**Hand-over after the visit to a vehicle-wash builder**

They need a worm gear motor: a three-phase motor on a right-angle worm gearbox, with a hollow output that slides onto the shaft of a wash brush or short conveyor. Volume is 20,000 a year. They want a middle-priced unit.

**Work**
- About 90 rpm (±10 %), either direction. It may coast to rest.
- 25 Nm without a pause; 40 Nm for 4 minutes in 10.
- A jammed brush puts 100 Nm on the output. Nothing may yield.
- 1,800 N sideways at the end of the hollow shaft.
- 10,000 running hours. Nobody on site will change oil.

**Surroundings**
- Hosed daily, IP55, up to 40 °C. The air carries spray, foam and loose bristle.
- Output and motor axes both lie level.

**Room**
- At most 400 mm along the motor, 170 mm along the output and 230 mm high.
- At most 18 kg, as one fitter lifts it.

**What it must fit**
- Driven shaft 25 mm, key 8 x 7; hollow shaft 108 to 120 mm long.
- Torque arm on either output face: spigot 80 mm, eight M8 on a 95 mm circle.
- Fitters must be able to change the motor on site without losing gearbox oil, for any with the small IEC 80 face (B14): outside 120, spigot 80, four M6 on 100, shaft 19 x 40, key 6.
- Supply 400 V or 230 V, 50 Hz. M20 x 1.5 cable glands, from either side. Their panel reads an over-temperature contact in the motor.

**Maker**
A builder of small drives, with its own casting and machining. It has no thread grinder and no hob to match a worm.

---

**What the brush and the hose demand**

- Speed: a four-pole motor runs at about 1,400 rpm, so 15.5:1 gives 90 rpm.
- Power: 40 Nm at 90 rpm (9.46 rad/s) through a gear of about 82 % efficiency takes 40 × 9.46 / 0.82 = 461 W. I choose 550 W for the short duty. 25 Nm takes 288 W, so 370 W without a pause is enough.
- Jam: I rate the gearbox at 120 Nm. At the wheel's pitch radius that is 120 / 0.04883 = 2.5 kN, which is also the worm's thrust, in either direction.
- Side load: I work with 2,080 N at the shaft's end, 56 mm from the middle. The bearings' centres lie 37.5 mm out, so this load alone puts 2,080 × 93.5 / 75 = 2.6 kN on the nearer one.

**Gearbox decisions**

1. **Centres of 63 mm.** I estimate 380 MPa on the flanks at 120 Nm, against about 425 for cast tin bronze. Flank stress follows √(torque / centres³). At 50 mm centres, even the brief's 100 Nm would give about 490 MPa. At 80 mm the case would grow in step, and the unit would stand about 75 + 80 + 82 = 237 mm high, over the 230 allowed.

2. **Worm under the wheel.** The worm dips in the oil, and the terminal box uses the height beside the wheel drum. With the worm on top and the box above the motor, the height is 64.5 + 63 + 133 = 260.5 mm.

3. **Two starts on 31 teeth, axial module 3.15.** With 30 teeth the unloaded motor, near 1,500 rpm, would turn the brush at 100 rpm, just over the 99 allowed; 31 give 97. At the same centres the extra tooth cuts the flank's radius from 18.2 to 14.1 mm, which lifts its stress at 120 Nm from 340 to 340 × √(18.2 / 14.1 × 47.25 / 48.83) = 380 MPa. If one tooth took the whole 2,460 N at its tip, 6.1 mm above its 5.8 mm root, it would bend at 2,460 × 6.1 × 6 / (26 × 5.8²) = 103 MPa; such bronze yields near 150. One start on 15 teeth needs module 6.3. The wheel's tips would then come within 8.7 mm of the worm's axis, and the worm's 20 mm end journal could not pass them at assembly. Three starts on 45 teeth thin the tooth from 4.9 to 3.3 mm at the worm's mean radius.

4. **The motor shaft plugs into the worm.** Two 40 mm stubs and a coupling would start behind the input seal and move the motor back about 62 mm, to 423 mm overall. A keyed 19 mm bore in the worm's 35 mm journal keeps the unit at 361 mm.

5. **A one-piece case with one round side cover.** A case split along the worm's axis would halve the worm's bearing seats and put a joint across the oil. The 104 mm wheel goes in through a 109 mm bore instead. The cover's pilot carries an O-ring, and eight M6 screws hold it.

6. **A bronze wheel on a cast-iron hollow shaft.** Bronze runs well on hard steel. The 0.06 mm shrink fit centres it, but bronze grows more than iron: 64 mm × 7 µm/m·K × 60 K takes away 0.027 mm. An 18 x 11 key therefore carries the torque. Four M5 screws through a collar hold the wheel against the mesh's side push, about 0.6 kN.

7. **One fixed worm bearing, one floating.** The 6007 takes thrust both ways, between the case's shoulder and the motor flange's pilot. The 6304 slides in its seat as the worm grows. A 30 mm journal would leave only 1.6 mm of metal between circlip groove and keyway; 35 mm leaves 3.8.

8. **The oil stays when the motor comes off.** The input seal sits in the motor flange and runs on the worm, whose bore is blind. The flange has open slots, because only 17 mm is free behind the upper two bolts and a bolt with its head is 29 mm long.

**Motor decisions**

9. **No fan.** A fan would draw in spray and bristle, and only 39 mm of length is left for fan, cowl and air inlet. At about 76 % efficiency, 370 W loses 370 / 0.76 − 370 = 117 W; I estimate 70 K of rise, or 110 °C in a 40 °C bay. A steady 550 W would lose 174 W and pass the 130 °C protector, so that rating is for the short duty only.

10. **A finned aluminium frame between two shields.** The 120 mm stator is shrunk in with 0.16 mm. A 70 K rise takes away about 0.09 mm of that, as aluminium grows more than steel.

11. **Terminal box on top, with two M20 entries a side.** Each is closed by a thin skin that the installer knocks out. Six studs and three links give star for 400 V and delta for 230 V. A two-pole strip takes the protector's leads.

**Making 20,000 a year**

- **Case, cover, motor flange, frame, shields, box, lid:** die cast in aluminium A380 and painted, with fits and earth contacts bare. In iron, 2.6 times as dense, these roughly 4 kg would take the unit past 20 kg. They need draft and even walls, and about 0.5 mm of stock on machined faces and seats.
- **Worm:** turned from 16MnCr5 bar, case hardened, journals and bore ground, flanks polished. Its flanks are straight in the axial section, so a lathe tool cuts them without a thread grinder.
- **Wheel:** turned from centrifugally cast phosphor-bronze tube, keyway broached, gaps ball milled and run in, as there is no matching hob. The gaps have full round roots.
- **Hollow shaft:** sand cast on a core, turned, seats ground.
- **Motor shaft:** turned from C45 bar, keyway milled, seats ground.
- **Gaskets, label:** cut on steel-rule dies.
- **Bought:** wound stator, cage rotor, bearings, seals, O-rings, end cap, shims, circlips, keys, screws, terminal parts.

**Assembly**

1. Shrink the wheel onto the keyed hollow shaft, fit its four screws, press on both 6009 bearings.
2. Lay a shim in the case and slide this group in. Fit the cover with its shim and O-ring, then both output seals.
3. Fit the 6007 and its circlip to the worm, and screw the worm into mesh, slim end first.
4. Add the input shim, then the motor flange with O-ring and seal.
5. From the far end, fit support washer, 6304, circlip and end cap.
6. Run in, flush, fill with 0.3 litre of synthetic VG 320 oil, plug, and stick on the label.
7. Shrink the stator into the frame and lead out its wires. Fit the rotor on its shaft with both bearings, then the shields and wave washer, the shaft seal and the key.
8. Fit box, board, strip, leads, links, earth screw and lid.
9. Slide the motor into the worm and tighten four bolts.

**Check against the brief**

- Speed: met, 90 rpm at 550 W, in either direction. With no load the motor nears 1,500 rpm, which gives 1,500 × 2 / 31 = 97 rpm, inside the band. The 11.9° lead angle doesn't lock, so the brush coasts.
- 25 Nm steady, 40 Nm for 4 minutes in 10: about 32 and 48 Nm by calculation; the heating is to be tested.
- 100 Nm jam: calculated at 120 Nm; proof load to be tested.
- 1,800 N side load: calculated at 2,080 N; to be tested.
- 10,000 hours: to be tested. I estimate 12,500 for the 6007 at 48 Nm. The milled wheel will wear sooner than a hobbed one.
- No oil change: to be tested. There is no vent, so warm air loads the seals; its pressure must be worked out against their rating, or a vent added.
- IP55: to be tested. The lid gasket has no stop, so screw torque sets its squeeze; that torque must be fixed, or a stop cast on. The motor's drain hole lies at axis height, so condensation below it stays in; both shields need a hole underneath, as the stator parts the space between them.
- Foam and bristle: not shown. The output seals have a single lip and need a dust lip (DIN 3760 AS); zinc screws and cast-iron shaft ends need a corrosion test in foam.
- Size: met, 361 x 151 x 208 mm against 400 x 170 x 230.
- Mass: met, 15.7 kg; even with the oil on top it stays under 18.
- Driven shaft, torque-arm faces, motor face, glands: met, with a 25 H8 bore and 8 mm keyway, spigot 80 and eight M8 on 95 on both faces, a 120/80/100 motor face, and M20 x 1.5 on both sides. The hollow shaft is 112 mm long, within 108 to 120.
- Motor change without losing oil: met, as flange, input seal and worm stay on the gearbox.
- Supply and over-temperature contact: met, by the 230/400 V winding and the protector's leads on the strip.
- Middle price: not costed.

**Trade-offs I accept**

- Cover and shield screws stand only 1.1 diameters from the edge, which keeps ears and lugs small.
- The worm's two seats are bored in separate set-ups, so the centre distance rests on the fixture. Centres 0.05 mm close take about 0.04 from the 0.2 mm backlash.
- The protector's strip lies right beside the edge of the box's floor and relies on its own shroud. This one stays open: clearance and creepage must be worked out for 250 V, or the strip moved inward.

design.py (build123d, millimetres) builds the pieces and their assembly, and ends with product, the parts list, where each made piece names the folder of its shop programs. Its other words: bodies: what moves as one, the first standing still; joins: how the copies of a body hold; joints: a tree, each at 0 in the pose drawn; couples: gears, screws, belts and cables; cables: drawn only; order: each copy with the way it comes from, and how far; show: about six seconds of the product at work; stands: false if it is held, hung or bolted down; mounted: what a wall, door or bench holds; part_of: the larger machine; yearly: how many are made in a year; spec: the ratings, loads, sizes and flows of such a product. Part 1 of 2:

FILE: design.py
"""Worm gear motor: 63 mm centres, 15.5:1, hollow output, fanless IEC 80 B14 motor."""
from collections import namedtuple
from functools import cache
from math import acos, atan2, copysign, cos, degrees, hypot, pi, radians, sin, sqrt, tan

from build123d import *


# The output runs along x, the worm and motor along y.
CENTRES, WORM_HEIGHT = 63, 75
STOCK, DRAFT = 0.5, 1.5  # machining stock and draft of the die castings
PITCH = {4: 0.7, 5: 0.8, 6: 1, 8: 1.25, 10: 1, 20: 1.5}  # M10 and M20 are the fine threads of the oil plug and the cable glands

# Gear set to DIN 3975, right-handed, form ZA, axial module 3.15
MODULE, STARTS, TEETH, FLANK, WORM_MEAN_R, BACKLASH, CROWN = 3.15, 2, 31, 20, 15, 0.2, 0.03
AXIAL_PITCH, WHEEL_PITCH_R, WHEEL_R = pi * MODULE, TEETH * MODULE / 2, 52
LEAD, WORM_TIP_R, WORM_ROOT_R = STARTS * AXIAL_PITCH, WORM_MEAN_R + MODULE, WORM_MEAN_R - 1.2 * MODULE
THROAT_R, GAP_R = WORM_MEAN_R - MODULE, WORM_MEAN_R + 1.3 * MODULE  # the wheel's tips and roots, about the worm's axis
WHEEL_W, WHEEL_BORE, SHRINK_FIT, THREAD_HALF, NECK_R = 26, 64, 0.06, 24, 11

# Bearings, seals and washers as bore, outside, width
Size = namedtuple("Size", "d D w")
B6009, B6007, B6304, B6204 = Size(45, 75, 16), Size(35, 62, 14), Size(20, 52, 15), Size(20, 47, 14)
OUTPUT_SEAL, INPUT_SEAL, MOTOR_SEAL = Size(45, 65, 8), Size(35, 52, 7), Size(20, 35, 7)
M4_WASHER, M6_WASHER, SPRING_WASHER, LOCK_WASHER = Size(4.3, 9, 0.8), Size(6.4, 12, 1.6), Size(4.1, 7.6, 0.8), Size(4.3, 8, 0.8)
OUTPUT_SHIM, INPUT_SHIM, SUPPORT_RING = Size(60, 75, 0.5), Size(50, 62, 0.5), Size(20, 28, 2)  # DIN 988
K5, F7 = 0.01, 0.03  # bearing journals are this much over, and bores for the motor that much; all outer rings slide in H7 seats
END_PLAY = 0.05  # of the output; shims of 0.3 to 0.7 are picked to give it, and to centre the wheel on the worm
CENTRE_HOLE = (1.73, 3)  # radius and depth, 60 degrees

# Output: bore 25 H8 with a DIN 6885 keyway 8 x 7, spigot 80, eight M8 on 95
OUTPUT_D, OUTPUT_KEY, OUTPUT_KEY_TO, KEYWAY_ANGLE = 25, 8, 15.8, 22 * 360 / TEETH  # turned by whole teeth, so that a gap meets the worm
FACE_X, SPIGOT_X, SPIGOT_R, RING_R, RING_PCD, BOSS_R = 53, 56, 40, 43, 95, 6.5
BEARING_X, SEAT_X, SEAL_X = 30, 46, 47  # mouth and floor of the bearing seats, and the seals' inner faces
SHOULDER_X = SEAT_X - OUTPUT_SHIM.w - END_PLAY / 2 - B6009.w
WHEEL_KEY, WHEEL_KEY_H, WHEEL_KEY_L, WHEEL_KEY_SUNK = 18, 11, 36, 7  # DIN 6885 for the 64 seat
COLLAR_R, COLLAR_W, WHEEL_SCREW_R, WHEEL_SCREW_L = 44, 4, 38, 12  # the wheel is screwed to the hub's collar, as its shrink fit eases when hot

# Case and cover
DRUM_R, RIM_HALF, RIM_KNEE, RIM_IN, RIM_OUT, RIM_LOW = 57, 64.5, 37.5, 31.5, 36, -39.6
LOBE_Y, LOBE_Z = 42.7, -44.5  # the rims' lower front corners
JOINT_X, COVER_X, COVER_R, EAR_HALF, BOSS_END, BOSS_L = 38.5, 45, 59.5, 22.5, 19.5, 14.5
PILOT_R, PILOT_X, COVER_CORD = 54.5, 30, 2.5
COVER_THREAD, COVER_SCREW_L = 6, 16  # M6 leaves a sound wall at the ears and beside the O-ring's bore
SCREW_FAR, SCREW_NEAR, PAD_FAR, PAD_NEAR, FAR_PAD_X, BRIDGE_Z = 58, 16, 58, 31, 39.5, 52
RIB_X, RIB_KNEE, LABEL_Y, LABEL_PAD = 10, (36, 54.5), -58.5, (34, 1)
NOSE_Y, NOSE_R, NOSE_L, LUG_OFFSET, LUG_R, LUG_L = -70, 30.5, 29, 23.5, 5.2, 10
INPUT_Y, INPUT_R, WAIST_R, FLANGE_SCREW_R = 72, 35.5, 23.5, 37
FAR_BEARING_Y, INPUT_BEARING_Y, PLUG_Y, PLUG_Z = -60, 50, 63, 12
WORM_END, WORM_MOUTH, WORM_BORE_END = -63.5, 92, 52

# Motor face IEC 80 B14: outside 120, spigot 80 j6, four M6 on 100; shaft 19 j6 x 40 with key 6 x 6
MOTOR_Y, B14_R, B14_SPIGOT_R, B14_SPIGOT_H, B14_PCD = 95, 60, 40, 3, 100
SHAFT_D, SHAFT_L, MOTOR_KEY, MOTOR_KEY_L, MOTOR_KEY_SUNK, MOTOR_KEY_TO = 19, 40, 6, 32, 3.5, 12.3
FLANGE_L, FLANGE_PLATE, FLANGE_LUG, FLANGE_SEAT, BOLT_SLOT = MOTOR_Y - INPUT_Y, 7, 9.5, 8, 7.6
FLANGE_PILOT, FLANGE_CORD = INPUT_Y - INPUT_BEARING_Y - B6007.w - INPUT_SHIM.w, 2

# Motor frame and shields
FRAME_HALF, BARREL_R, BAND_R, FRONT_L, REAR_L = 66, 65, 65.7, 35, 29
FRAME_Y = MOTOR_Y + FRONT_L + FRAME_HALF
REGISTER_R, REGISTER_L, STATOR_R, STACK_HALF, ROTOR_R, AIR_GAP = 63, 4, 60, 40, 34.7, 0.3
FRONT_SEAT_Y, REAR_SEAT_Y, WAVE_GAP, ROTOR_SEAT_D, ROTOR_FIT, STATOR_FIT = 12, 6, 2, 25, 0.05, 0.16
FIN_PITCH, FIN_HALF, SIDE_FINS, UPRIGHT_FINS = 10, 61, (75, 74.5, 73, 70.5, 59.5), (75, 75, 73.5, 71, 65)
EAR_L, EAR_W, EAR_TIP, TIE_R, STUD_Y = 10, 13.5, 75, 69.5, 31.5
FRAME_EAR_L = 8.5  # shorter than the shields' lugs
FOOT_X, FOOT_Z, FOOT_Y, FOOT_L, FOOT_H = 59.5, 50.5, 23.5, 21, 19.5
PAD_CORE, PAD_CORE_Y, PAD_ROOF = 3.8, 5.7, 3  # level slots either side of each foot hole keep the pads thin enough to die cast
PLINTH_Y, PLINTH_W, PLINTH_L, PLINTH_TOP, DRAIN_Y = -23, 83, 80, 81.5, 22

# Terminal box and lid
BOX_HALF, BOX_CHAMFER, BOX_H, BOX_WALL, BOX_FLOOR, LID_HALF, LID_SCREW = 45.5, 9, 38, 2.5, 3, 51.5, 46.5
ENTRY_X, ENTRY_Y, ENTRY_Z, ENTRY_R, LID_RIM, LID_H = 52.5, 19.5, 18.5, 18.5, 5.5, 12
ENTRY_SEAT_R, ENTRY_SEAT, ENTRY_THREAD, ENTRY_IN = 14.25, 2, 8, 39.2  # one seat, wide enough for a stock gland of 24 across flats, and its thread
FRONT_PLUG_Z, SIDE_PLUG_Z, PLUG_HOLE = 16.5, 31, 5
GASKET, GASKET_SET, BOX_SCREW, BOX_FOOT_R = 1, 0.8, (29.5, 28), 4.5  # the gaskets free and squeezed
BOARD_SCREW_X, STUD_PITCH, BOARD_H, EARTH_Y, LEAD_HOLE_Y, LEAD_ANGLE = 29.5, 18, 12, 27, -25, 13
RING_T, LINK_T, SLEEVE_R, SLEEVE_END, COLLAR_H, STUD_L, NUT_H = 0.8, 0.8, 1.7, 12, 2, 12.5, 3.2  # what the studs carry
STRIP_AT, STRIP_W, STRIP_POLE, STRIP_H, EAR_H = (-7, -27), 11, 7, 10, 4  # terminal strip of the thermal protector

X, Y, Z = Vector(1, 0, 0), Vector(0, 1, 0), Vector(0, 0, 1)
WORM_AXIS = Vector(0, 0, -CENTRES)
BOTH = (-1, 1)


def circle_of(radius, count, start=0):
    return [(radius * cos(radians(start + k * 360 / count)), radius * sin(radians(start + k * 360 / count))) for k in range(count)]


def corners(a, b):
    return [(i * a, j * b) for i in BOTH for j in BOTH]


# Holes: mouth, direction, diameter, depth, and whether they are tapped.
Bore = namedtuple("Bore", "at along d depth tapped", defaults=[False])
COVER_SCREWS = corners(SCREW_FAR, SCREW_NEAR) + corners(SCREW_NEAR, SCREW_FAR)
PADS = [(-PAD_NEAR, PAD_FAR), (PAD_FAR, PAD_NEAR), (-PAD_FAR, -PAD_NEAR)]  # the far side has them turned about z
RING_HOLES = [Bore(Vector(FACE_X, y, z), -X, 8, 12, True) for y, z in circle_of(RING_PCD / 2, 8)]
COVER_HOLES = [Bore(Vector(COVER_X, y, z), -X, COVER_THREAD + 0.6, COVER_X - JOINT_X) for y, z in COVER_SCREWS]
NEAR_HOLES = [Bore(Vector(-JOINT_X, y, z), X, d, 13, True) for d, spots in ((COVER_THREAD, COVER_SCREWS), (8, PADS)) for y, z in spots]
FAR_HOLES = RING_HOLES + [Bore(Vector(FAR_PAD_X, -y, z), -X, 8, 13, True) for y, z in PADS]
INPUT_HOLES = [Bore(WORM_AXIS + (x, INPUT_Y, z), -Y, 6, 14, True) for x, z in circle_of(FLANGE_SCREW_R, 4)]
INPUT_CORES = [h._replace(depth=17.5) if h.at.Z > 1 - CENTRES else h for h in INPUT_HOLES]  # the top one reaches the drum
OIL_HOLE = Bore(Vector(0, PLUG_Y, PLUG_Z), -Y, 10, 14, True)
TOP_PORT, FRONT_PORT = Bore(Vector(0, 0, DRUM_R + 4.5), -Z, 7, 4), Bore(Vector(0, LABEL_Y - 0.5, -23.5), Y, 7, 5)
NOSE_HOLES = [Bore(WORM_AXIS + (x, NOSE_Y, z), Y, 5.2, 21 if z > 0 else 7.5) for x, z in corners(LUG_OFFSET, LUG_OFFSET)]
CASE_POCKETS = ([Bore(Vector(RIM_OUT, -k * 47.5, k * 33), -X, 4.5, 13) for k in BOTH] + [Bore(Vector(-JOINT_X, k * 48.5, k * 31.5), X, 3.4, 12) for k in BOTH]
                + [Bore(Vector(RIM_OUT, -PAD_NEAR - 1, PAD_FAR - 1), -X, 7, 13)])  # in the roots of the pads' bosses
WHEEL_HOLES = [Bore(Vector(-WHEEL_W / 2, y, z), X, 5, 10, True) for y, z in circle_of(WHEEL_SCREW_R, 4, 45)]
COLLAR_HOLES = [Bore(h.at - X * COLLAR_W, X, 5.5, COLLAR_W) for h in WHEEL_HOLES]
FLANGE_HOLES = [Bore(Vector(x, FLANGE_L, z), -Y, d, depth)
                for d, depth in ((11, FLANGE_L - FLANGE_SEAT), (6.6, FLANGE_L)) for x, z in circle_of(FLANGE_SCREW_R, 4)]
B14_HOLES = [Bore(Vector(x, FRONT_L, z), -Y, 6, 12, True) for x, z in circle_of(B14_PCD / 2, 4, 45)]
SHIELD_HOLES = [Bore(Vector(x, EAR_L, z), -Y, 5.5, EAR_L) for x, z in circle_of(TIE_R, 4)]
DRAIN_HOLE = Bore(Vector(BARREL_R - 1, DRAIN_Y, 0), -X, PLUG_HOLE, 6)
TIE_HOLES = ([Bore(Vector(x, -FRAME_HALF, z), Y, 5, 11.5, True) for x, z in circle_of(TIE_R, 4)]
             + [Bore(Vector(x, FRAME_HALF, z), -Y, 5.5, FRAME_EAR_L) for x, z in circle_of(TIE_R, 4)])
TOP_TIE = TIE_HOLES[1]
FOOT_HOLES = [Bore(Vector(s * FOOT_X, y, z), -s * X, 5, 9.2, True) for s in BOTH for y, z in corners(FOOT_Y, FOOT_Z - 7.5)]
STUD_HOLES = [Bore(Vector(s * (SIDE_FINS[0] + 0.3), y, 0), -s * X, d, d + 2) for s in BOTH for y, d in ((-STUD_Y, 3.5), (0, 6), (STUD_Y, 3.5))]
BOND_HOLE = Bore(Vector(7 - FOOT_X, FOOT_Y + PAD_CORE_Y, FOOT_Z), -Z, 4, PAD_ROOF + 0.5, True)  # outer earth point, left for the installer
PLINTH_HOLES = [Bore(Vector(x, PLINTH_Y + y, PLINTH_TOP), -Z, 4, 10.5, True)
                for x, y in corners(*BOX_SCREW) + [(-BOARD_SCREW_X, 0), (BOARD_SCREW_X, 0), (0, EARTH_Y), STRIP_AT]]
LEAD_WAY = Z.rotate(Axis.Y, LEAD_ANGLE)
LEAD_HOLE = Bore(Y * (PLINTH_Y + LEAD_HOLE_Y) + LEAD_WAY * BARREL_R, -LEAD_WAY, 12, 7)
BOX_HOLES = ([Bore(Vector(x, y, BOX_H), -Z, 4, 9.5, True) for x, y in corners(LID_SCREW, LID_SCREW)]
             + [Bore(Vector(x, y, -GASKET_SET), Z, 4.5, BOX_FLOOR + GASKET_SET) for x, y in corners(*BOX_SCREW)]
             + [Bore(Vector(0, -BOX_HALF - 0.6, FRONT_PLUG_Z), Y, PLUG_HOLE, 4), Bore(Vector(-ENTRY_X, 0, SIDE_PLUG_Z), X, PLUG_HOLE, 10)])
ENTRIES = [Bore(Vector(s * (ENTRY_X - ENTRY_SEAT), y, ENTRY_Z), -s * X, 20, ENTRY_THREAD, True) for s, y in corners(1, ENTRY_Y)]
LID_HOLES = [Bore(Vector(x, y, LID_RIM), -Z, 4.9, LID_RIM) for x, y in corners(LID_SCREW, LID_SCREW)]


# ---- Features that several pieces share
def shape(points):
    """A flat outline; a third number rounds that corner."""
    with BuildSketch() as flat:
        with BuildLine():
            Polyline([p[:2] for p in points], close=True)
        make_face()
        for p in points:
            if len(p) > 2:
                fillet(flat.vertices().sort_by_distance(p[:2])[0], p[2])
    return flat.sketch if flat.face().normal_at().Z > 0 else Sketch([-flat.face()])


def turned(axis, points, at=(0, 0, 0)):
    """The section (radius, station) revolved about an axis."""
    plane = Plane(at, x_dir=Y if abs(axis.X) else X, z_dir=(Y if abs(axis.X) else X).cross(axis))
    with BuildPart() as body:
        with BuildSketch(plane):
            add(shape(points))
        revolve(axis=Axis(at, axis))
    return body.part


def post(at, along, radius, length, edge=0.0, draft=DRAFT):
    """A round boss with its top at `at`, growing with draft toward its foot."""
    return turned(along, [(0, 0), (radius, 0, edge) if edge else (radius, 0), (radius + length * tan(radians(draft)), -length), (0, -length)], at)


def drafted(sketch, plane, height, angle=DRAFT):
    """The sketch raised from a plane, narrowing as it goes."""
    prisms = [Solid.extrude(face, Z * height) for face in sketch.faces()]
    return plane.location * Part([prism.draft(prism.faces().filter_by(lambda f: abs(f.normal_at().Z) < 0.5), Plane.XY, angle) for prism in prisms])


@cache
def plain_block(length, width, height, crown, edge):
    grow = 2 * height * tan(radians(DRAFT))
    with BuildPart() as body:
        with BuildSketch(mode=Mode.PRIVATE) as foot:
            Rectangle(length + grow, width + grow)
        add(drafted(foot.sketch, Plane.XY.offset(-height), height))
        if crown:
            fillet(body.edges().filter_by(Axis.X).group_by(Axis.Z)[-1], crown)
        fillet([e for e in body.edges() if abs(e.center().X) > length / 4 and e.center().Z > 0.1 - height], edge)
    return body.part


def block(at, along, length, width, height, crown=0.0, edge=1.2, lengthwise=X):
    """A drafted block with its top at `at`; crown rounds its two long edges."""
    return Plane(at, x_dir=lengthwise, z_dir=along).location * plain_block(length, width, height, crown, edge)


def drill_depth(hole):
    return round(hole.depth + 1.5 * PITCH[hole.d] + 0.1, 1) if hole.tapped else hole.depth


def drill_size(hole):
    return round(hole.d - PITCH[hole.d] + 0.01, 1) if hole.tapped else hole.d


def drilled(holes):
    tail = lambda h: [(drill_size(h) / 2, h.depth), (drill_size(h) / 2, drill_depth(h))] if h.tapped else []
    return [turned(h.along, [(0, -1), (h.d / 2, -1), (h.d / 2, h.depth), *tail(h), (0, drill_depth(h))], h.at) for h in holes]


def cored(holes, stock=0.3, deeper=0):
    """Tapered cast holes; the stock is drilled out afterwards."""
    pin = lambda r, depth: [(0, -STOCK - 0.1), (r, -STOCK - 0.1), (r - depth * tan(radians(2)), depth), (0, depth)]
    return [turned(h.along, pin(drill_size(h) / 2 - stock, h.depth + deeper), h.at) for h in holes]


def room(axis, contour, toward=0, at=(0, 0, 0)):
    """What lies between a turned contour and the radius `toward`."""
    return turned(axis, [*contour, (toward, contour[-1][1]), (toward, contour[0][1])], at)


def groove(axis, root, start, width):
    return room(axis, [(root, start), (root, start + width)], root + 4)


def cut(*tools):
    add(tools, mode=Mode.SUBTRACT)


# ---- Gearbox castings
RING_FACE = [(SPIGOT_R - 0.5, SPIGOT_X), (SPIGOT_R, SPIGOT_X - 0.5), (SPIGOT_R, FACE_X)]
OUTPUT_BORE = [(B6009.D / 2 + 0.8, BEARING_X), (B6009.D / 2, BEARING_X + 0.8), (B6009.D / 2, SEAT_X),
               (OUTPUT_SEAL.D / 2, SEAT_X), (OUTPUT_SEAL.D / 2, SPIGOT_X - 0.8), (OUTPUT_SEAL.D / 2 + 0.8, SPIGOT_X)]
OUTPUT_CORE = [(B6009.D / 2 - 0.25, BEARING_X), (B6009.D / 2 - 0.55, SEAT_X - 0.3),
               (OUTPUT_SEAL.D / 2 - 0.45, SEAT_X - 0.3), (OUTPUT_SEAL.D / 2 - 0.25, SPIGOT_X)]
COVER_PILOT = [(PILOT_R - 0.7, PILOT_X), (PILOT_R - 0.02, PILOT_X + 1.5), (PILOT_R - 0.02, JOINT_X)]
COVER_GROOVE = (PILOT_R - 0.8 * COVER_CORD, PILOT_X + 2.5, 3.15)  # grooves are root radius, start and width
CHAMBER = [(0, -JOINT_X - 1), (PILOT_R - 0.35, -JOINT_X - 1), (PILOT_R - 1.6, RIM_IN + 0.5, 2.5),
           (42, RIM_IN + 0.5), (41.5, BEARING_X), *OUTPUT_CORE, (0, SPIGOT_X)]
NOSE_SEAT_Y = FAR_BEARING_Y + B6304.w + 1
TUNNEL = [(0, NOSE_Y), (B6304.D / 2 - 0.3, NOSE_Y), (B6304.D / 2 - 0.8, NOSE_SEAT_Y - STOCK),
          (23.5, NOSE_SEAT_Y - STOCK), (23.2, -31.5), (20.1, -31.5), (19.5, 0), (20.2, 36), (28.2, 36),
          (28.5, INPUT_BEARING_Y + STOCK), (B6007.D / 2 - 0.75, INPUT_BEARING_Y + STOCK), (B6007.D / 2 - 0.3, INPUT_Y + STOCK), (0, INPUT_Y + STOCK)]


def output_hub(foot):
    """The ring of eight bosses and the spigot, the same on case and cover."""
    top = FACE_X + STOCK
    with BuildPart() as hub:
        with BuildSketch(mode=Mode.PRIVATE) as star:
            Circle(RING_R + (top - foot) * tan(radians(DRAFT)))
            with PolarLocations(RING_PCD / 2 - 4, len(RING_HOLES)):
                SlotCenterToCenter(8, 2 * (BOSS_R + (top - foot) * tan(radians(DRAFT))))
            fillet(star.vertices().filter_by(lambda v: Vector(v).length < RING_R + 1), 4)
        add(drafted(star.sketch, Plane.YZ.offset(foot), top - foot))
        add(turned(X, [(0, top), (SPIGOT_R + STOCK, top), (SPIGOT_R + 0.4, SPIGOT_X), (0, SPIGOT_X)]))
    return hub.part


def cover_outline(shrink=0.0):
    with BuildSketch() as plan:
        Circle(COVER_R - shrink)
        for turn in (0, 90):
            RectangleRounded(2 * (RIM_HALF - shrink), 2 * (EAR_HALF - shrink), 4, rotation=turn)
        fillet(plan.vertices().filter_by(lambda v: Vector(v).length < COVER_R + 0.1), 2)
    return plan.sketch


@cache
def cover_casting():
    with BuildPart() as cover:
        add(drafted(cover_outline(), Plane.YZ.offset(JOINT_X - STOCK), COVER_X - JOINT_X + STOCK))
        fillet(cover.edges().group_by(Axis.X)[-1], 0.8)
        add(turned(X, [(0, PILOT_X), (PILOT_R + 0.3, PILOT_X), (PILOT_R + STOCK, JOINT_X),
                       (52, JOINT_X), (52, COVER_X), (RING_R, COVER_X + 3), (0, COVER_X + 3)]))
        add(output_hub(COVER_X - 0.5))
        with BuildSketch(mode=Mode.PRIVATE) as pockets:
            Circle(PILOT_R - 4.5)
            Circle(B6009.D / 2 + 4, mode=Mode.SUBTRACT)
            with PolarLocations(RING_PCD / 2, len(RING_HOLES)):
                Circle(BOSS_R + 0.3, mode=Mode.SUBTRACT)
            fillet(pockets.vertices(), 1.8)
        cut(turned(X, [(B6009.D / 2 + 3.6, PILOT_X), (B6009.D / 2 + 3.8, PILOT_X + 5.5, 1), (PILOT_R - 4.3, PILOT_X + 5.5, 1), (PILOT_R - 4.1, PILOT_X)]),
            drafted(pockets.sketch, Plane.YZ.offset(PILOT_X), COVER_X - PILOT_X - 2.5, 2.5), room(X, OUTPUT_CORE), *cored(RING_HOLES))
    return cover.part


def make_cover():
    with BuildPart() as cover:
        add(cover_casting())
        cut(room(X, RING_FACE, 70), room(X, COVER_PILOT, 75), groove(X, *COVER_GROOVE), room(X, OUTPUT_BORE), *drilled(RING_HOLES + COVER_HOLES))
    return cover.part


def web(rear, front, section, blend, size):
    """A pair of rims or ribs round the drum: tapered discs cut to an outline behind and before the axis."""
    with BuildPart() as body:
        add(turned(X, section))
        with BuildSketch(Plane.YZ):
            add(shape(rear + [(-p[0], *p[1:]) for p in front[::-1] if p[0]]))
        extrude(amount=RIM_OUT + 1, mode=Mode.INTERSECT)
        blend([e for side in body.faces().sort_by(SortBy.AREA)[-2:] for e in side.outer_wire().edges()], size)
    return [body.part, body.part.mirror(Plane.YZ)]

def corner_boss(x, side):
    """A boss that follows the knee of a rim and stands off the drum."""
    outline = [(PAD_NEAR - 6.5, BRIDGE_Z - 1.5), (PAD_NEAR - 6, RIM_HALF, 1.5), (RIM_KNEE, RIM_HALF, 6),
               (RIM_KNEE + 4, RIM_HALF - 4, 1.5), (RIM_KNEE + 4.3, BRIDGE_Z, 1), (PAD_NEAR - 5, BRIDGE_Z - 0.6)]
    with BuildPart() as body:
        with BuildSketch(Plane.YZ.offset(x)):
            add(shape([(side * y, *rest) for y, *rest in outline]))
        extrude(amount=BOSS_L, both=True)
        add(block((x, side * PAD_NEAR, RIM_HALF + 2), Z, BOSS_L, 40, 20), mode=Mode.INTERSECT)
    return body.part

def nose_outline(depth, foot):
    """The nose seen from the front, so far behind its face; the foot carries the two lower lugs."""
    grow = depth * tan(radians(DRAFT))
    low = -LUG_OFFSET - LUG_R - grow
    with BuildSketch() as nose:
        Circle(NOSE_R + grow)
        with Locations([(s * LUG_OFFSET, LUG_OFFSET) for s in BOTH]):
            Circle(LUG_R + grow)
        if foot:
            side = [(-low, low, LUG_R), (-low, low + 2 * LUG_R + 0.3, LUG_R - 0.5), (20, low + 2 * LUG_R + 0.8)]
            add(shape([(0, -NOSE_R - grow - 0.6, 50), *side, *[(-p[0], *p[1:]) for p in side[::-1]]]))
        fillet(nose.vertices().filter_by(lambda v: abs(v.Y) > 1 and abs(Vector(v).length - NOSE_R - grow) < 0.001), 1.5)
    return nose.sketch


def tunnel():
    """The worm's tunnel, waisted under the wheel."""
    with BuildPart() as body:
        add(drafted(nose_outline(LUG_L, True), Plane.XZ.offset(-NOSE_Y - LUG_L), LUG_L))
        fillet(body.faces().sort_by(Axis.Y)[0].edges(), 1)
        add(drafted(nose_outline(NOSE_L + 4, False), Plane.XZ.offset(-NOSE_Y - NOSE_L), NOSE_L - LUG_L))
        add(turned(Y, [(0, NOSE_Y + NOSE_L), (NOSE_R + 0.5, NOSE_Y + NOSE_L), (WAIST_R, -24, 8), (WAIST_R, 28, 4),
                       (INPUT_R + 0.7, 35, 4), (INPUT_R, INPUT_Y + STOCK), (0, INPUT_Y + STOCK)]))
    return Location(WORM_AXIS) * body.part


@cache
def case_casting():
    rim = [(RIM_KNEE, RIM_HALF, 6), (RIM_HALF, RIM_KNEE, 6), (RIM_HALF, RIM_LOW + 0.6, 2.5), (38, RIM_LOW), (20, RIM_LOW + 1)]  # the low corner backs a pad
    lobed = [*rim[:2], (RIM_HALF, LOBE_Z + 0.4, 7), (LOBE_Y - 0.3, LOBE_Z, 1.5), (LOBE_Y - 0.6, RIM_LOW + 5)]
    rib = [(0, DRUM_R + 3.5, 50), (*RIB_KNEE, 6), (DRUM_R + 0.8, 16, 3), (30, -20, 3)]
    boss_x, between = BOSS_END + BOSS_L / 2, Vector(0, -(SCREW_NEAR + PAD_NEAR) / 2, DRUM_R - 0.3)
    with BuildPart() as case:
        # Wheel drum, with a rim at each end and two ribs
        add(turned(X, [(0, -RIM_OUT + 0.5), (DRUM_R - 0.3, -RIM_OUT + 0.5), (DRUM_R + 0.5, 0), (DRUM_R - 0.3, RIM_OUT - 0.5), (0, RIM_OUT - 0.5)]))
        add(web(rim, lobed, [(0, RIM_IN - 2.8), (80, RIM_IN + 1.3), (80, RIM_OUT), (0, RIM_OUT)], fillet, 1.2))
        add(web(rib, rib, [(0, RIB_X - 5), (70, RIB_X - 1.1), (70, RIB_X + 1.1), (0, RIB_X + 5)], chamfer, 0.7))  # crests chamfered
        # Worm tunnel, waisted under the wheel, with its lugs and ribs
        add(tunnel())
        add([post(h.at + Y * STOCK, Y, BOSS_R, 27 if h.depth > 14 else 19) for h in INPUT_CORES])
        add([block((s * 28.5, 2, -CENTRES - 11), s * X, 84, 2.5, 12, edge=1, lengthwise=Y) for s in BOTH])
        # Webs that tie the rims' lower lobes to the nose
        add([block((RIM_IN - 1.5, 2 - RIM_HALF, RIM_LOW - 1), -Y, 8, 2.5, 20, edge=0.8)]
            + [block((s * (RIM_OUT - 0.5), -LOBE_Y, LOBE_Z + 3.4), s * X, 7, 2.9, 11, edge=0.8, lengthwise=Z) for s in BOTH]
            + [block((s * (RIM_OUT - 0.6), 1.7 - LOBE_Y, RIM_LOW + 0.5), s * X, 4, 4.5, 19, edge=0.5, lengthwise=Z) for s in BOTH])
        # Label pad, blind ports on top and in front, and the filler behind
        add([block((0, LABEL_Y, LABEL_PAD[1]), -Y, 2 * RIM_IN + 2, LABEL_PAD[0], 9, 1.5),
             post(TOP_PORT.at, Z, 7, 8, 1.5), post(FRONT_PORT.at, -Y, 6.5, 13, 1.2),
             block(FRONT_PORT.at + (0, 0.4, -5.5), -Y, 8, 5, 13, edge=1, lengthwise=Z), post(OIL_HOLE.at + Y * STOCK, Y, 9, 14, 0.8)])
        # Bosses behind the rims, for the cover screws and the side pads; those of the pads run down to the drum
        add([post((-JOINT_X - STOCK, s * SCREW_NEAR, -SCREW_FAR), -X, BOSS_R - 0.3, 20) for s in BOTH]
            + [block((-boss_x, s * SCREW_NEAR, RIM_HALF), Z, BOSS_L, 2 * BOSS_R, 14, 4) for s in BOTH]
            + [block((-boss_x, s * RIM_HALF, z), s * Y, BOSS_L, 2 * BOSS_R, 14, 3 if z > 0 else 5.5) for s, z in corners(1, SCREW_NEAR)]
            + [block((s * boss_x, -s * RIM_HALF, PAD_NEAR), -s * Y, BOSS_L, 2 * BOSS_R, 24, 4) for s in BOTH]
            + [block((s * boss_x, s * RIM_HALF, -PAD_NEAR), s * Y, BOSS_L, 2 * BOSS_R, 24, 5.5) for s in BOTH]
            + [block(between - X * (boss_x + 1), Z, BOSS_L, 5, 6, edge=1).rotate(Axis.X, turn) for turn in (-90, 0, 90)]
            + [corner_boss(x * boss_x, y) for x, y in ((-1, -1), (1, -1), (1, 1))])
        # Cover seat with its side pads
        with BuildSketch(Plane.YZ.offset(-JOINT_X - STOCK)):
            add(cover_outline(0.3))
            with Locations((0, RIM_LOW + 1)):
                Rectangle(2 * RIM_HALF, 30, align=(Align.CENTER, Align.MAX), mode=Mode.SUBTRACT)
            Circle(DRUM_R - 0.5)
            for y, z in PADS:
                with Locations((y, z)):
                    Circle(BOSS_R - 0.3)
                add(shape([(56, -11.2), (65.1, -5.9), (65.1, 5.9), (56, 11.2)]).rotate(Axis.Z, degrees(atan2(z, y))))
        extrude(amount=4.5)
        add([output_hub(RIM_OUT - 1), *[post((FAR_PAD_X + STOCK, -y, z), X, BOSS_R - 0.3, 6) for y, z in PADS]])
        # Cored rooms and holes
        cut(turned(X, CHAMBER), turned(Y, TUNNEL, WORM_AXIS),
            *cored(NEAR_HOLES[:8], deeper=2), *cored([OIL_HOLE._replace(depth=6)]), *cored(NEAR_HOLES[8:] + FAR_HOLES, deeper=4),
            *cored(INPUT_CORES), *cored([*NOSE_HOLES, *CASE_POCKETS, TOP_PORT, FRONT_PORT], 0))
    return case.part


PILOT_BORE = [(76, -JOINT_X - 1), (76, -JOINT_X), (PILOT_R + 0.8, -JOINT_X), (PILOT_R, 0.8 - JOINT_X), (PILOT_R, 1 - PILOT_X)]
INPUT_BORE = [(B6007.D / 2, INPUT_BEARING_Y), (B6007.D / 2, INPUT_Y - 0.8), (B6007.D / 2 + 0.8, INPUT_Y), (50, INPUT_Y), (50, INPUT_Y + 1)]
NOSE_BORE = [(B6304.D / 2 + 0.8, NOSE_Y), (B6304.D / 2, NOSE_Y + 0.8), (B6304.D / 2, NOSE_SEAT_Y)]
SPOT_FACES = [h._replace(d=18, depth=0, tapped=False) for h in FAR_HOLES[8:]] + [OIL_HOLE._replace(d=20, depth=0, tapped=False)]


def make_case():
    with BuildPart() as case:
        add(case_casting())
        cut(room(X, PILOT_BORE), room(X, OUTPUT_BORE),
            room(X, RING_FACE, 58), room(Y, INPUT_BORE, at=WORM_AXIS), room(Y, NOSE_BORE, at=WORM_AXIS),
            *[post(h.at, h.along, h.d / 2, 1, draft=0) for h in SPOT_FACES], *drilled(NEAR_HOLES + FAR_HOLES + INPUT_HOLES + [OIL_HOLE]))
    return case.part


FLANGE_PILOT_SIDE = [(B6007.D / 2 - 0.7, -FLANGE_PILOT), (B6007.D / 2 - 0.02, 1.5 - FLANGE_PILOT), (B6007.D / 2 - 0.02, 0)]
FLANGE_BORE = [(B14_SPIGOT_R + 0.5, FLANGE_L), (B14_SPIGOT_R + F7 / 2, FLANGE_L - 0.5),
               (B14_SPIGOT_R + F7 / 2, FLANGE_L - B14_SPIGOT_H - 0.5), (INPUT_SEAL.D / 2 + 3, FLANGE_L - B14_SPIGOT_H - 0.5)]
SEAL_BORE = [(INPUT_SEAL.D / 2 + 1, 7), (INPUT_SEAL.D / 2, 5), (INPUT_SEAL.D / 2, -FLANGE_PILOT - 1)]
FLANGE_POCKETS = [Bore(Vector(x, FLANGE_L - B14_SPIGOT_H, z), -Y, 5.5, 9) for x, z in circle_of(36.5, 4, 45)]
NOTCHES = [Bore(Vector(s * (B14_R + 2), FLANGE_L, 0), -Y, 10, 2) for s in BOTH]  # to lever the motor off
FLANGE_GROOVE = (B6007.D / 2 - 0.8 * FLANGE_CORD, 3 - FLANGE_PILOT, 2.65)


@cache
def flange_casting():
    back, face, seal = FLANGE_L - FLANGE_PLATE, FLANGE_L + STOCK, INPUT_SEAL.D / 2
    with BuildPart() as flange:
        add(turned(Y, [(0, -FLANGE_PILOT - STOCK), (B6007.D / 2 + 0.3, -FLANGE_PILOT - STOCK), (B6007.D / 2 + STOCK, -STOCK),
                       (INPUT_R - 0.5, -STOCK), (INPUT_R, back, 2), (B14_R - 1, back, 1.5), (B14_R - 0.7, face), (0, face)]))
        boss = [(0, -STOCK), (BOSS_R + 0.3, -STOCK), (BOSS_R + 0.5, FLANGE_SEAT - 2.5),
                (8.6, FLANGE_SEAT - 2.4, 1.2), (8.9, back - 1.5, 2), (10.5, back + 0.2), (0, back + 0.2)]
        with Locations([Rot(0, 90 * k, 0) for k in range(4)]):
            add([turned(Y, boss, (FLANGE_SCREW_R, 0, 0)), block((48, back - 2, 0), -Y, 9, 2.5, 3, edge=1),
                 block((45, FLANGE_LUG, 0), -Y, 24.5, 15, 8.5, 1.2).rotate(Axis.Y, 45)])
        with BuildSketch(mode=Mode.PRIVATE) as slots:  # open slots for the motor bolts
            with PolarLocations(B14_PCD / 2 + 8, 4, 45):
                SlotCenterToCenter(16, BOLT_SLOT)
        cut(drafted(slots.sketch, Plane.ZX.offset(FLANGE_LUG), face - FLANGE_LUG),
            room(Y, [(seal - 0.65, -FLANGE_PILOT - STOCK), (seal - 0.3, 5.5), (seal + 3.3, 6.5, 1.5),
                     (seal + 3.8, back + 4), (B14_SPIGOT_R - STOCK, back + 4), (B14_SPIGOT_R - 0.4, face)]),
            *cored([h._replace(depth=h.depth - STOCK) for h in FLANGE_HOLES[:4]]), *cored(FLANGE_POCKETS, 0))
    return flange.part


def make_flange():
    with BuildPart() as flange:
        add(flange_casting())
        cut(room(Y, [(20, -FLANGE_PILOT - 1), (20, -FLANGE_PILOT), *FLANGE_PILOT_SIDE], 50), groove(Y, *FLANGE_GROOVE),
            room(Y, [(70, FLANGE_L + 1), (70, FLANGE_L), *FLANGE_BORE]), room(Y, SEAL_BORE), *drilled(FLANGE_HOLES + NOTCHES))
    return flange.part


# ---- Gears and shafts
FAR_CLIP = (19 / 2, FAR_BEARING_Y - 1.3, 1.3)  # DIN 471
INPUT_CLIP = (33 / 2, INPUT_BEARING_Y + B6007.w, 1.6)
WORM_RELIEF = (MOTOR_KEY_TO + 0.7, WORM_BORE_END, 4.15)
FAR_R, INPUT_JOURNAL_R, WORM_BORE_R = (B6304.d + K5) / 2, (B6007.d + K5) / 2, (SHAFT_D + F7) / 2
FAR_SHOULDER = FAR_BEARING_Y + B6304.w + SUPPORT_RING.w
# The far end is slim enough to pass the wheel's throat, so that the worm screws into mesh
WORM_CONTOUR = [(FAR_R - 0.5, WORM_END), (FAR_R, WORM_END + 0.5), (FAR_R, FAR_SHOULDER), (NECK_R, FAR_SHOULDER),
                (NECK_R, -THREAD_HALF - 4), (WORM_TIP_R, 3.5 - THREAD_HALF), (WORM_TIP_R, THREAD_HALF - 3.5), (NECK_R, THREAD_HALF + 4),
                (NECK_R, 37), (19.5, 47), (19.5, INPUT_BEARING_Y), (INPUT_JOURNAL_R, INPUT_BEARING_Y),
                (INPUT_JOURNAL_R, WORM_MOUTH - 2), (INPUT_JOURNAL_R - 0.7, WORM_MOUTH)]


def thread_half(radius):
    """Half the axial thickness of the worm's thread."""
    return AXIAL_PITCH / 4 + (WORM_MEAN_R - radius) * tan(radians(FLANK))


def make_worm():
    # The flanks are finish turned, hardened and polished to Ra 0.4, in place of thread grinding
    with BuildPart() as turn:
        with BuildSketch(Plane.XY):
            add(shape([(r, s * (AXIAL_PITCH / 2 - thread_half(r))) for s in BOTH for r in (WORM_ROOT_R, GAP_R)[::s]]))
        sweep(path=Edge.make_helix(LEAD, LEAD, WORM_ROOT_R).rotate(Axis.X, -90), is_frenet=True)
    with BuildPart() as worm:
        add(turned(Y, [(0, WORM_END + CENTRE_HOLE[1]), (CENTRE_HOLE[0], WORM_END), *WORM_CONTOUR, (WORM_BORE_R + 0.5, WORM_MOUTH),
                       (WORM_BORE_R, WORM_MOUTH - 0.5), (WORM_BORE_R, WORM_BORE_END), (0, WORM_BORE_END)]))
        cut(*[Rot(0, 360 * start / STARTS, 0) * Pos(0, (k - 1.5) * LEAD, 0) * turn.part for start in range(STARTS) for k in range(3)])
        cut(groove(Y, *FAR_CLIP), groove(Y, *INPUT_CLIP), room(Y, [WORM_RELIEF[:2], (WORM_RELIEF[0], WORM_BORE_END + WORM_RELIEF[2])]))
        with Locations((0, WORM_BORE_END + 1, 0)):
            Box(MOTOR_KEY, SHAFT_L, MOTOR_KEY_TO, align=(Align.CENTER, Align.MIN, Align.MIN), mode=Mode.SUBTRACT)
    return worm.part


WHEEL_SECTION = [(WHEEL_BORE / 2, 1 - WHEEL_W / 2), (WHEEL_BORE / 2 + 1, -WHEEL_W / 2), (WHEEL_R - 2, -WHEEL_W / 2), (WHEEL_R, 2 - WHEEL_W / 2)]
WHEEL_KEY_TO = WHEEL_BORE / 2 + WHEEL_KEY_H - WHEEL_KEY_SUNK + 0.4


def gap_point(x, t):
    """A point of the wheel's lowest gap, from one tip (t = -1) through the root to the next: as far as the thread sweeps when the two roll."""
    side, root = copysign(1, t), CENTRES - sqrt(GAP_R ** 2 - x ** 2)
    radius, play = root + (WHEEL_R + 0.2 - root) * t ** 2, BACKLASH / 2 + CROWN * (2 * x / WHEEL_W) ** 2
    nose = (thread_half(GAP_R) + play) * tan(radians(45 + FLANK / 2))  # a full round root

    def swept(turn):
        y, z = radius * sin(turn), CENTRES - radius * cos(turn)
        cap = hypot(x, z) - GAP_R + nose
        thick = sqrt(abs(nose ** 2 - cap ** 2)) if cap > nose * sin(radians(FLANK)) else thread_half(hypot(x, z)) + play
        return side * turn + (thick - side * (y - LEAD * atan2(x, z) / (2 * pi))) / WHEEL_PITCH_R

    angle = side * max(swept(acos(root / radius) * k / 100) for k in range(-100, 101))
    return Vector(x, radius * sin(angle), -radius * cos(angle))


def make_wheel():
    # Throated teeth that wrap the worm and bear on lines; they are ball milled and run in, in place of a hob that matches the worm
    sections = []
    for k in range(-5, 6):
        points = [gap_point(k * (WHEEL_W + 0.4) / 10, n / 10) for n in range(-10, 11)]
        with BuildLine() as outline:
            add(Edge.make_spline(points, parameters=list(range(len(points)))))
            Polyline(points[0], points[0] - Z, points[-1] - Z, points[-1])
        sections.append(outline.wire())
    gap = Solid.make_loft(sections)
    with BuildPart() as wheel:
        add(turned(X, WHEEL_SECTION + [(r, -x) for r, x in WHEEL_SECTION[::-1]]))
        Torus(CENTRES, THROAT_R, rotation=(0, 90, 0), mode=Mode.SUBTRACT)
        cut(*[gap.rotate(Axis.X, 360 * k / TEETH) for k in range(TEETH)], *drilled(WHEEL_HOLES))
        Box(WHEEL_W, WHEEL_KEY_TO, WHEEL_KEY, align=(Align.CENTER, Align.MIN, Align.CENTER), mode=Mode.SUBTRACT)
    return wheel.part


JOURNAL_R, HUB_R, HUB_SEAT_R = (B6009.d + K5) / 2, 25.5, (WHEEL_BORE + SHRINK_FIT) / 2
HUB_CONTOUR = [(JOURNAL_R - 0.5, -SPIGOT_X), (JOURNAL_R, 1 - SPIGOT_X), (JOURNAL_R, -SHOULDER_X), (HUB_R, -SHOULDER_X),
               (HUB_R, -WHEEL_W / 2 - COLLAR_W), (COLLAR_R, -WHEEL_W / 2 - COLLAR_W), (COLLAR_R, -WHEEL_W / 2),
               (HUB_SEAT_R, -WHEEL_W / 2), (HUB_SEAT_R, WHEEL_W / 2 - 0.5), (HUB_SEAT_R - 0.5, WHEEL_W / 2 + 1), (HUB_R, WHEEL_W / 2 + 1),
               (HUB_R, SHOULDER_X), (JOURNAL_R, SHOULDER_X), (JOURNAL_R, SPIGOT_X - 1), (JOURNAL_R - 0.5, SPIGOT_X)]


def make_hollow_shaft():
    bore = OUTPUT_D / 2
    with BuildPart() as shaft:
        add(turned(X, [*HUB_CONTOUR, (bore + 1.5, SPIGOT_X), (bore, SPIGOT_X - 1.5), (bore, 1.5 - SPIGOT_X), (bore + 1.5, -SPIGOT_X)]))
        Box(2 * SPIGOT_X, OUTPUT_KEY_TO, OUTPUT_KEY, align=(Align.CENTER, Align.MIN, Align.CENTER), mode=Mode.SUBTRACT)
        with BuildSketch(Plane.XZ.offset(WHEEL_KEY_SUNK - WHEEL_BORE / 2)):
            SlotOverall(WHEEL_KEY_L, WHEEL_KEY)
        extrude(amount=-COLLAR_R, mode=Mode.SUBTRACT)
        cut(*drilled(COLLAR_HOLES))
    return shaft.part


FRONT_SHOULDER, REAR_SHOULDER, STACK_Y = FRONT_L - FRONT_SEAT_Y, FRONT_L + 2 * FRAME_HALF + REAR_SEAT_Y, FRONT_L + FRAME_HALF
SHAFT_END, STUB_R, SEAT_R, ROTOR_SEAT_R = REAR_SHOULDER + B6204.w + 1, SHAFT_D / 2, (B6204.d + K5) / 2, (ROTOR_SEAT_D + ROTOR_FIT) / 2

SHAFT_CONTOUR = [(STUB_R - 0.8, -SHAFT_L), (STUB_R, 0.8 - SHAFT_L), (STUB_R, -0.8), (SEAT_R, 0), (SEAT_R, FRONT_SHOULDER),
                 (12, FRONT_SHOULDER), (12, STACK_Y - STACK_HALF - 2), (ROTOR_SEAT_R, STACK_Y - STACK_HALF),
                 (ROTOR_SEAT_R, STACK_Y + STACK_HALF), (13.5, STACK_Y + STACK_HALF), (13.5, REAR_SHOULDER - 1),
                 (12.5, REAR_SHOULDER), (SEAT_R, REAR_SHOULDER), (SEAT_R, SHAFT_END - 0.8), (SEAT_R - 0.8, SHAFT_END)]


def make_motor_shaft():
    with BuildPart() as shaft:
        add(turned(Y, [(0, CENTRE_HOLE[1] - SHAFT_L), (CENTRE_HOLE[0], -SHAFT_L), *SHAFT_CONTOUR,
                       (CENTRE_HOLE[0], SHAFT_END), (0, SHAFT_END - CENTRE_HOLE[1])]))
        with BuildSketch(Plane((0, -SHAFT_L / 2, SHAFT_D / 2 - MOTOR_KEY_SUNK))):
            SlotOverall(MOTOR_KEY_L, MOTOR_KEY, rotation=90)
        extrude(amount=MOTOR_KEY, mode=Mode.SUBTRACT)
    return shaft.part


# ---- Motor castings
FRAME_END = [(REGISTER_R - 0.5, FRAME_HALF + REGISTER_L), (REGISTER_R - 0.02, FRAME_HALF + REGISTER_L - 0.5), (REGISTER_R - 0.02, FRAME_HALF)]
STATOR_BORE = [(STATOR_R + 0.5, -FRAME_HALF - REGISTER_L), (STATOR_R, 1.5 - FRAME_HALF - REGISTER_L), (STATOR_R, STACK_HALF), (STATOR_R - 2, STACK_HALF)]
SHIELD_RECESS = [(REGISTER_R + 0.4, 0), (REGISTER_R, 0.4), (REGISTER_R, REGISTER_L + 0.5), (REGISTER_R - 3, REGISTER_L + 0.5)]


def fin(offset, tip, start, end):
    """A tapered fin that points along x, `offset` above the axis."""
    root, low = (STATOR_R ** 2 - offset ** 2) ** 0.5, min(tip - 0.1, (74.5 ** 2 - offset ** 2) ** 0.5)
    with BuildPart() as blade:
        with BuildSketch(Plane.XY.offset(offset)):
            add(shape([(root, start - 0.6), (low, start, 3), (tip, start + 16), (tip, end - 16), (low, end, 3), (root, end + 0.6)]))
        extrude(amount=2, both=True)
        with BuildSketch(Plane.XZ):
            add(shape([(root, offset - 1.7), (tip + 0.1, offset - 0.9), (tip + 0.1, offset + 0.9), (root, offset + 1.7)]))
        extrude(amount=FRAME_HALF, both=True, mode=Mode.INTERSECT)
    return blade.part


def fins(tips, start=-FIN_HALF):
    """Nine fins; the middle one is short and leaves room for the nuts."""
    upper = [fin(k * FIN_PITCH, tip, start, FIN_HALF) for k, tip in enumerate(tips) if k]
    return upper + [blade.mirror(Plane.XY) for blade in upper] + ([fin(0, tips[0], -STUD_Y - 6, STUD_Y + 6)] if start < 0 else [])


def gusset(side, up):
    """The wedge that runs from a front foot pad down to the barrel."""
    with BuildPart() as wedge:
        for y, wide, high in ((0.7 - FOOT_Y - FOOT_L / 2, FOOT_X - 0.5, FOOT_Z - 0.8), (-FOOT_Y - FOOT_L / 2 - 18, 47, FOOT_Z - 9)):
            with BuildSketch(Plane.XZ.offset(-y)):
                add(shape([(side * x, up * z) for x, z in ((38, FOOT_Z - FOOT_H + 1), (wide, FOOT_Z - FOOT_H + 1),
                                                           (wide, high), (38, high + (wide - 38) * tan(radians(DRAFT))))]))
        loft()
    return wedge.part


@cache
def frame_casting():
    end, tip, top = FRAME_HALF + STOCK, FRAME_HALF + REGISTER_L, PLINTH_TOP + STOCK
    half = [(BARREL_R, FIN_HALF + 1), (BAND_R, FIN_HALF + 1.5), (BAND_R, end), (REGISTER_R + STOCK, end), (REGISTER_R + 0.4, tip), (0, tip)]
    with BuildPart() as frame:
        # Plinth, with posts for the box, the board, the strip and the earth screw
        with BuildSketch(Plane((0, PLINTH_Y, 40))):
            RectangleRounded(PLINTH_W + 1.5, PLINTH_L + 1.5, 6)
        extrude(amount=top - 40, taper=1)
        with BuildSketch(mode=Mode.PRIVATE) as well:
            RectangleRounded(PLINTH_W - 6, PLINTH_L - 6, 3)
        cut(drafted(well.sketch, Plane((0, PLINTH_Y, top), z_dir=-Z, x_dir=X), top - 45, 1))
        add([post(h.at + Z * STOCK, Z, h.d, 26, draft=1) for h in PLINTH_HOLES])
        add(turned(Y, [(r, -y) for r, y in half[::-1]] + half))
        # Fins: level at the sides, upright below and behind the plinth
        side = fins(SIDE_FINS)
        add(side + [blade.rotate(Axis.Y, 180) for blade in side] + [blade.rotate(Axis.Y, 90) for blade in fins(UPRIGHT_FINS)]
            + [blade.rotate(Axis.Y, -90) for blade in fins(UPRIGHT_FINS, PLINTH_Y + PLINTH_L / 2 + 7)])
        # Lugs for the shields, studs on the middle fins, and pads for feet with a gusset before and a step behind
        lug = block((EAR_TIP, end - (FRAME_EAR_L + STOCK) / 2, 0), X, FRAME_EAR_L, EAR_W - 0.6, 13, 2, 0.4, Y)
        nut_seat = block((TIE_R - 4.1, FRAME_HALF - FRAME_EAR_L - 2, 0), X, 7, 8, 3, edge=0.4, lengthwise=Y)  # keeps the nut from turning
        pad = block((FOOT_X + 0.2, 0, 0), X, FOOT_L, FOOT_H - 0.6, 20, edge=0.6, lengthwise=Y)
        add([Rot(0, 90 * k, flip) * lug for k in range(4) for flip in (0, 180)] + [Rot(0, 90 * k, 0) * nut_seat for k in range(4)]
            + [post(h.at, -h.along, h.d, 12, 0.5) for h in STUD_HOLES]
            + [Rot(0, 0, flip) * Pos(0, y, z) * pad for flip in (0, 180) for y, z in corners(FOOT_Y, FOOT_Z - FOOT_H / 2)]
            + [gusset(s, up) for s, up in corners(1, 1)]
            + [block((s * 47.5, FOOT_Y + FOOT_L / 2 + 1, up * (FOOT_Z - 5.5)), s * X, 4.5, 10, 8, edge=0.6, lengthwise=Y) for s, up in corners(1, 1)])
        # Keeps the top screw's hole blind, so that it doesn't open the terminal well
        add(block((0, 12 - FRAME_HALF, EAR_TIP - 0.1), Z, 9, 10, 13, 2, 0.4, Y))
        # Cored pads and gussets, which leave the barrel whole; then the bore and the holes
        with BuildSketch(mode=Mode.PRIVATE) as slots:
            with Locations(corners(FOOT_Y, FOOT_Z - FOOT_H / 2 - 0.75)), GridLocations(2 * PAD_CORE_Y, 0, 2, 1):
                SlotOverall(FOOT_H - PAD_ROOF - 1.5, PAD_CORE, rotation=90)
            with Locations([(-FOOT_Y - FOOT_L / 2 - 2.5, up * (FOOT_Z - 11)) for up in BOTH]):
                SlotOverall(11, PAD_CORE, rotation=90)
        blades = drafted(slots.sketch, Plane(X * -(FOOT_X + 0.3), x_dir=Y, z_dir=X), 17, 1) - room(Y, [(BARREL_R - 0.3, -tip), (BARREL_R - 0.3, tip)])
        cut(blades, blades.rotate(Axis.Y, 180))
        cut(room(Y, [(STATOR_R - 0.25, -tip), (STATOR_R - 1.3, STACK_HALF + 2), (STATOR_R - 0.2, STACK_HALF + 8), (STATOR_R + 0.2, tip)]),
            *cored(STUD_HOLES, 0), *cored(FOOT_HOLES + [h._replace(depth=9) for h in PLINTH_HOLES] + [TOP_TIE]))
    return frame.part


def make_frame():
    with BuildPart() as frame:
        add(frame_casting())
        with Locations((0, PLINTH_Y, PLINTH_TOP)):  # the gasket's land and the posts are faced, and stay bare
            Box(PLINTH_W + 5, PLINTH_L + 5, 2 * STOCK, align=(Align.CENTER, Align.CENTER, Align.MIN), mode=Mode.SUBTRACT)
        cut(room(Y, FRAME_END, 90), room(-Y, FRAME_END, 90), room(Y, STATOR_BORE), *drilled(TIE_HOLES + FOOT_HOLES + PLINTH_HOLES + [BOND_HOLE, LEAD_HOLE]))
    return frame.part


def bell(length, shoulder, face_r, seat, floor):
    """The bell, lugs and bearing hub that both shields have; y = 0 is the joint with the frame."""
    hub = B6204.D / 2 + 4
    add(turned(Y, [(0, -STOCK), (BAND_R, -STOCK), (BAND_R - 0.2, EAR_L - 0.7), (BARREL_R - 0.2, EAR_L - 0.1),
                   (BARREL_R - 1.2, shoulder, 6), (face_r + 0.1, length - 2), (face_r, length), (0, length)]))
    with BuildSketch() as lugs:
        with PolarLocations(EAR_TIP - EAR_W / 2, 4):
            RectangleRounded(EAR_W, EAR_W, 2)
    add(drafted(lugs.sketch, Plane.ZX.offset(-STOCK), EAR_L + STOCK))
    cut(room(Y, [(REGISTER_R - 0.35, -STOCK), (REGISTER_R - STOCK, REGISTER_L), (REGISTER_R - 1.6, REGISTER_L), (REGISTER_R - 2.8, shoulder - 1, 4),
                 (face_r - 3.5, floor), (hub + 0.6, floor, 2), (hub, seat)]), *cored([h._replace(depth=EAR_L + STOCK) for h in SHIELD_HOLES]))
    with Locations([Rot(0, 45 + 90 * k, 0) for k in range(4)]):
        add(block((43.6, floor - 9, 0), -Y, 35, 2.5, 9.2, edge=0.6))


def bearing_bore(seat, depth):
    return [(B6204.D / 2 + 0.5, seat), (B6204.D / 2, seat + 0.5), (B6204.D / 2, seat + depth), (MOTOR_SEAL.D / 2, seat + depth)]


B14_FACE = [(B14_SPIGOT_R - 0.5, FRONT_L + B14_SPIGOT_H), (B14_SPIGOT_R, FRONT_L + B14_SPIGOT_H - 0.5), (B14_SPIGOT_R, FRONT_L)]
FRONT_BORE = [*bearing_bore(FRONT_SEAT_Y, B6204.w), (MOTOR_SEAL.D / 2, FRONT_L + 1)]
REAR_BORE = bearing_bore(REAR_SEAT_Y, B6204.w + WAVE_GAP)


@cache
def front_shield_casting():
    face, seat = FRONT_L + STOCK, FRONT_SEAT_Y + B6204.w - STOCK
    with BuildPart() as shield:
        bell(face, 28, B14_R, FRONT_SEAT_Y, FRONT_L - 4)
        add(turned(Y, [(B14_SPIGOT_R - 4.5, face), (B14_SPIGOT_R - 4, FRONT_L + B14_SPIGOT_H),
                       (B14_SPIGOT_R + 0.4, FRONT_L + B14_SPIGOT_H), (B14_SPIGOT_R + STOCK, face)]))
        add([post(h.at - Y * 18, -Y, 5.8, 16, 1.5, 2) for h in B14_HOLES])
        cut(room(Y, [(B6204.D / 2 - 0.3, FRONT_SEAT_Y), (B6204.D / 2 - 0.7, seat), (MOTOR_SEAL.D / 2 - 0.6, seat), (MOTOR_SEAL.D / 2 - 0.3, face)]),
            *cored(B14_HOLES))
        cut(turned(Y, [(20.5, face), (21, face - 2.5, 1), (25, face - 2.5, 1), (27.5, face)]))
    return shield.part


def make_front_shield():
    with BuildPart() as shield:
        add(front_shield_casting())
        cut(room(Y, [(90, -1), (90, 0), *SHIELD_RECESS]), room(Y, FRONT_BORE), room(Y, B14_FACE, 70), *drilled(B14_HOLES + SHIELD_HOLES + [DRAIN_HOLE]))
    return shield.part


@cache
def rear_shield_casting():
    seat = REAR_SEAT_Y + B6204.w + WAVE_GAP - STOCK
    with BuildPart() as shield:
        bell(REAR_L, 21, B14_R + 1, REAR_SEAT_Y, REAR_L - 4)
        cut(room(Y, [(B6204.D / 2 - 0.3, REAR_SEAT_Y), (B6204.D / 2 - 0.7, seat), (MOTOR_SEAL.D / 2 + 1.5, seat), (MOTOR_SEAL.D / 2 + 1, REAR_L - 4)]))
    return shield.part


def make_rear_shield():
    with BuildPart() as shield:
        add(rear_shield_casting())
        cut(room(Y, [(90, -1), (90, 0), *SHIELD_RECESS]), room(Y, REAR_BORE), *drilled(SHIELD_HOLES))
    return shield.part


# ---- Terminal box
def octagon(half, cut, radius=2):
    return shape([(x, y, radius) for x, y in ((half, half - cut), (half - cut, half), (cut - half, half), (-half, half - cut),
                                              (-half, cut - half), (cut - half, -half), (half - cut, -half), (half, cut - half))])
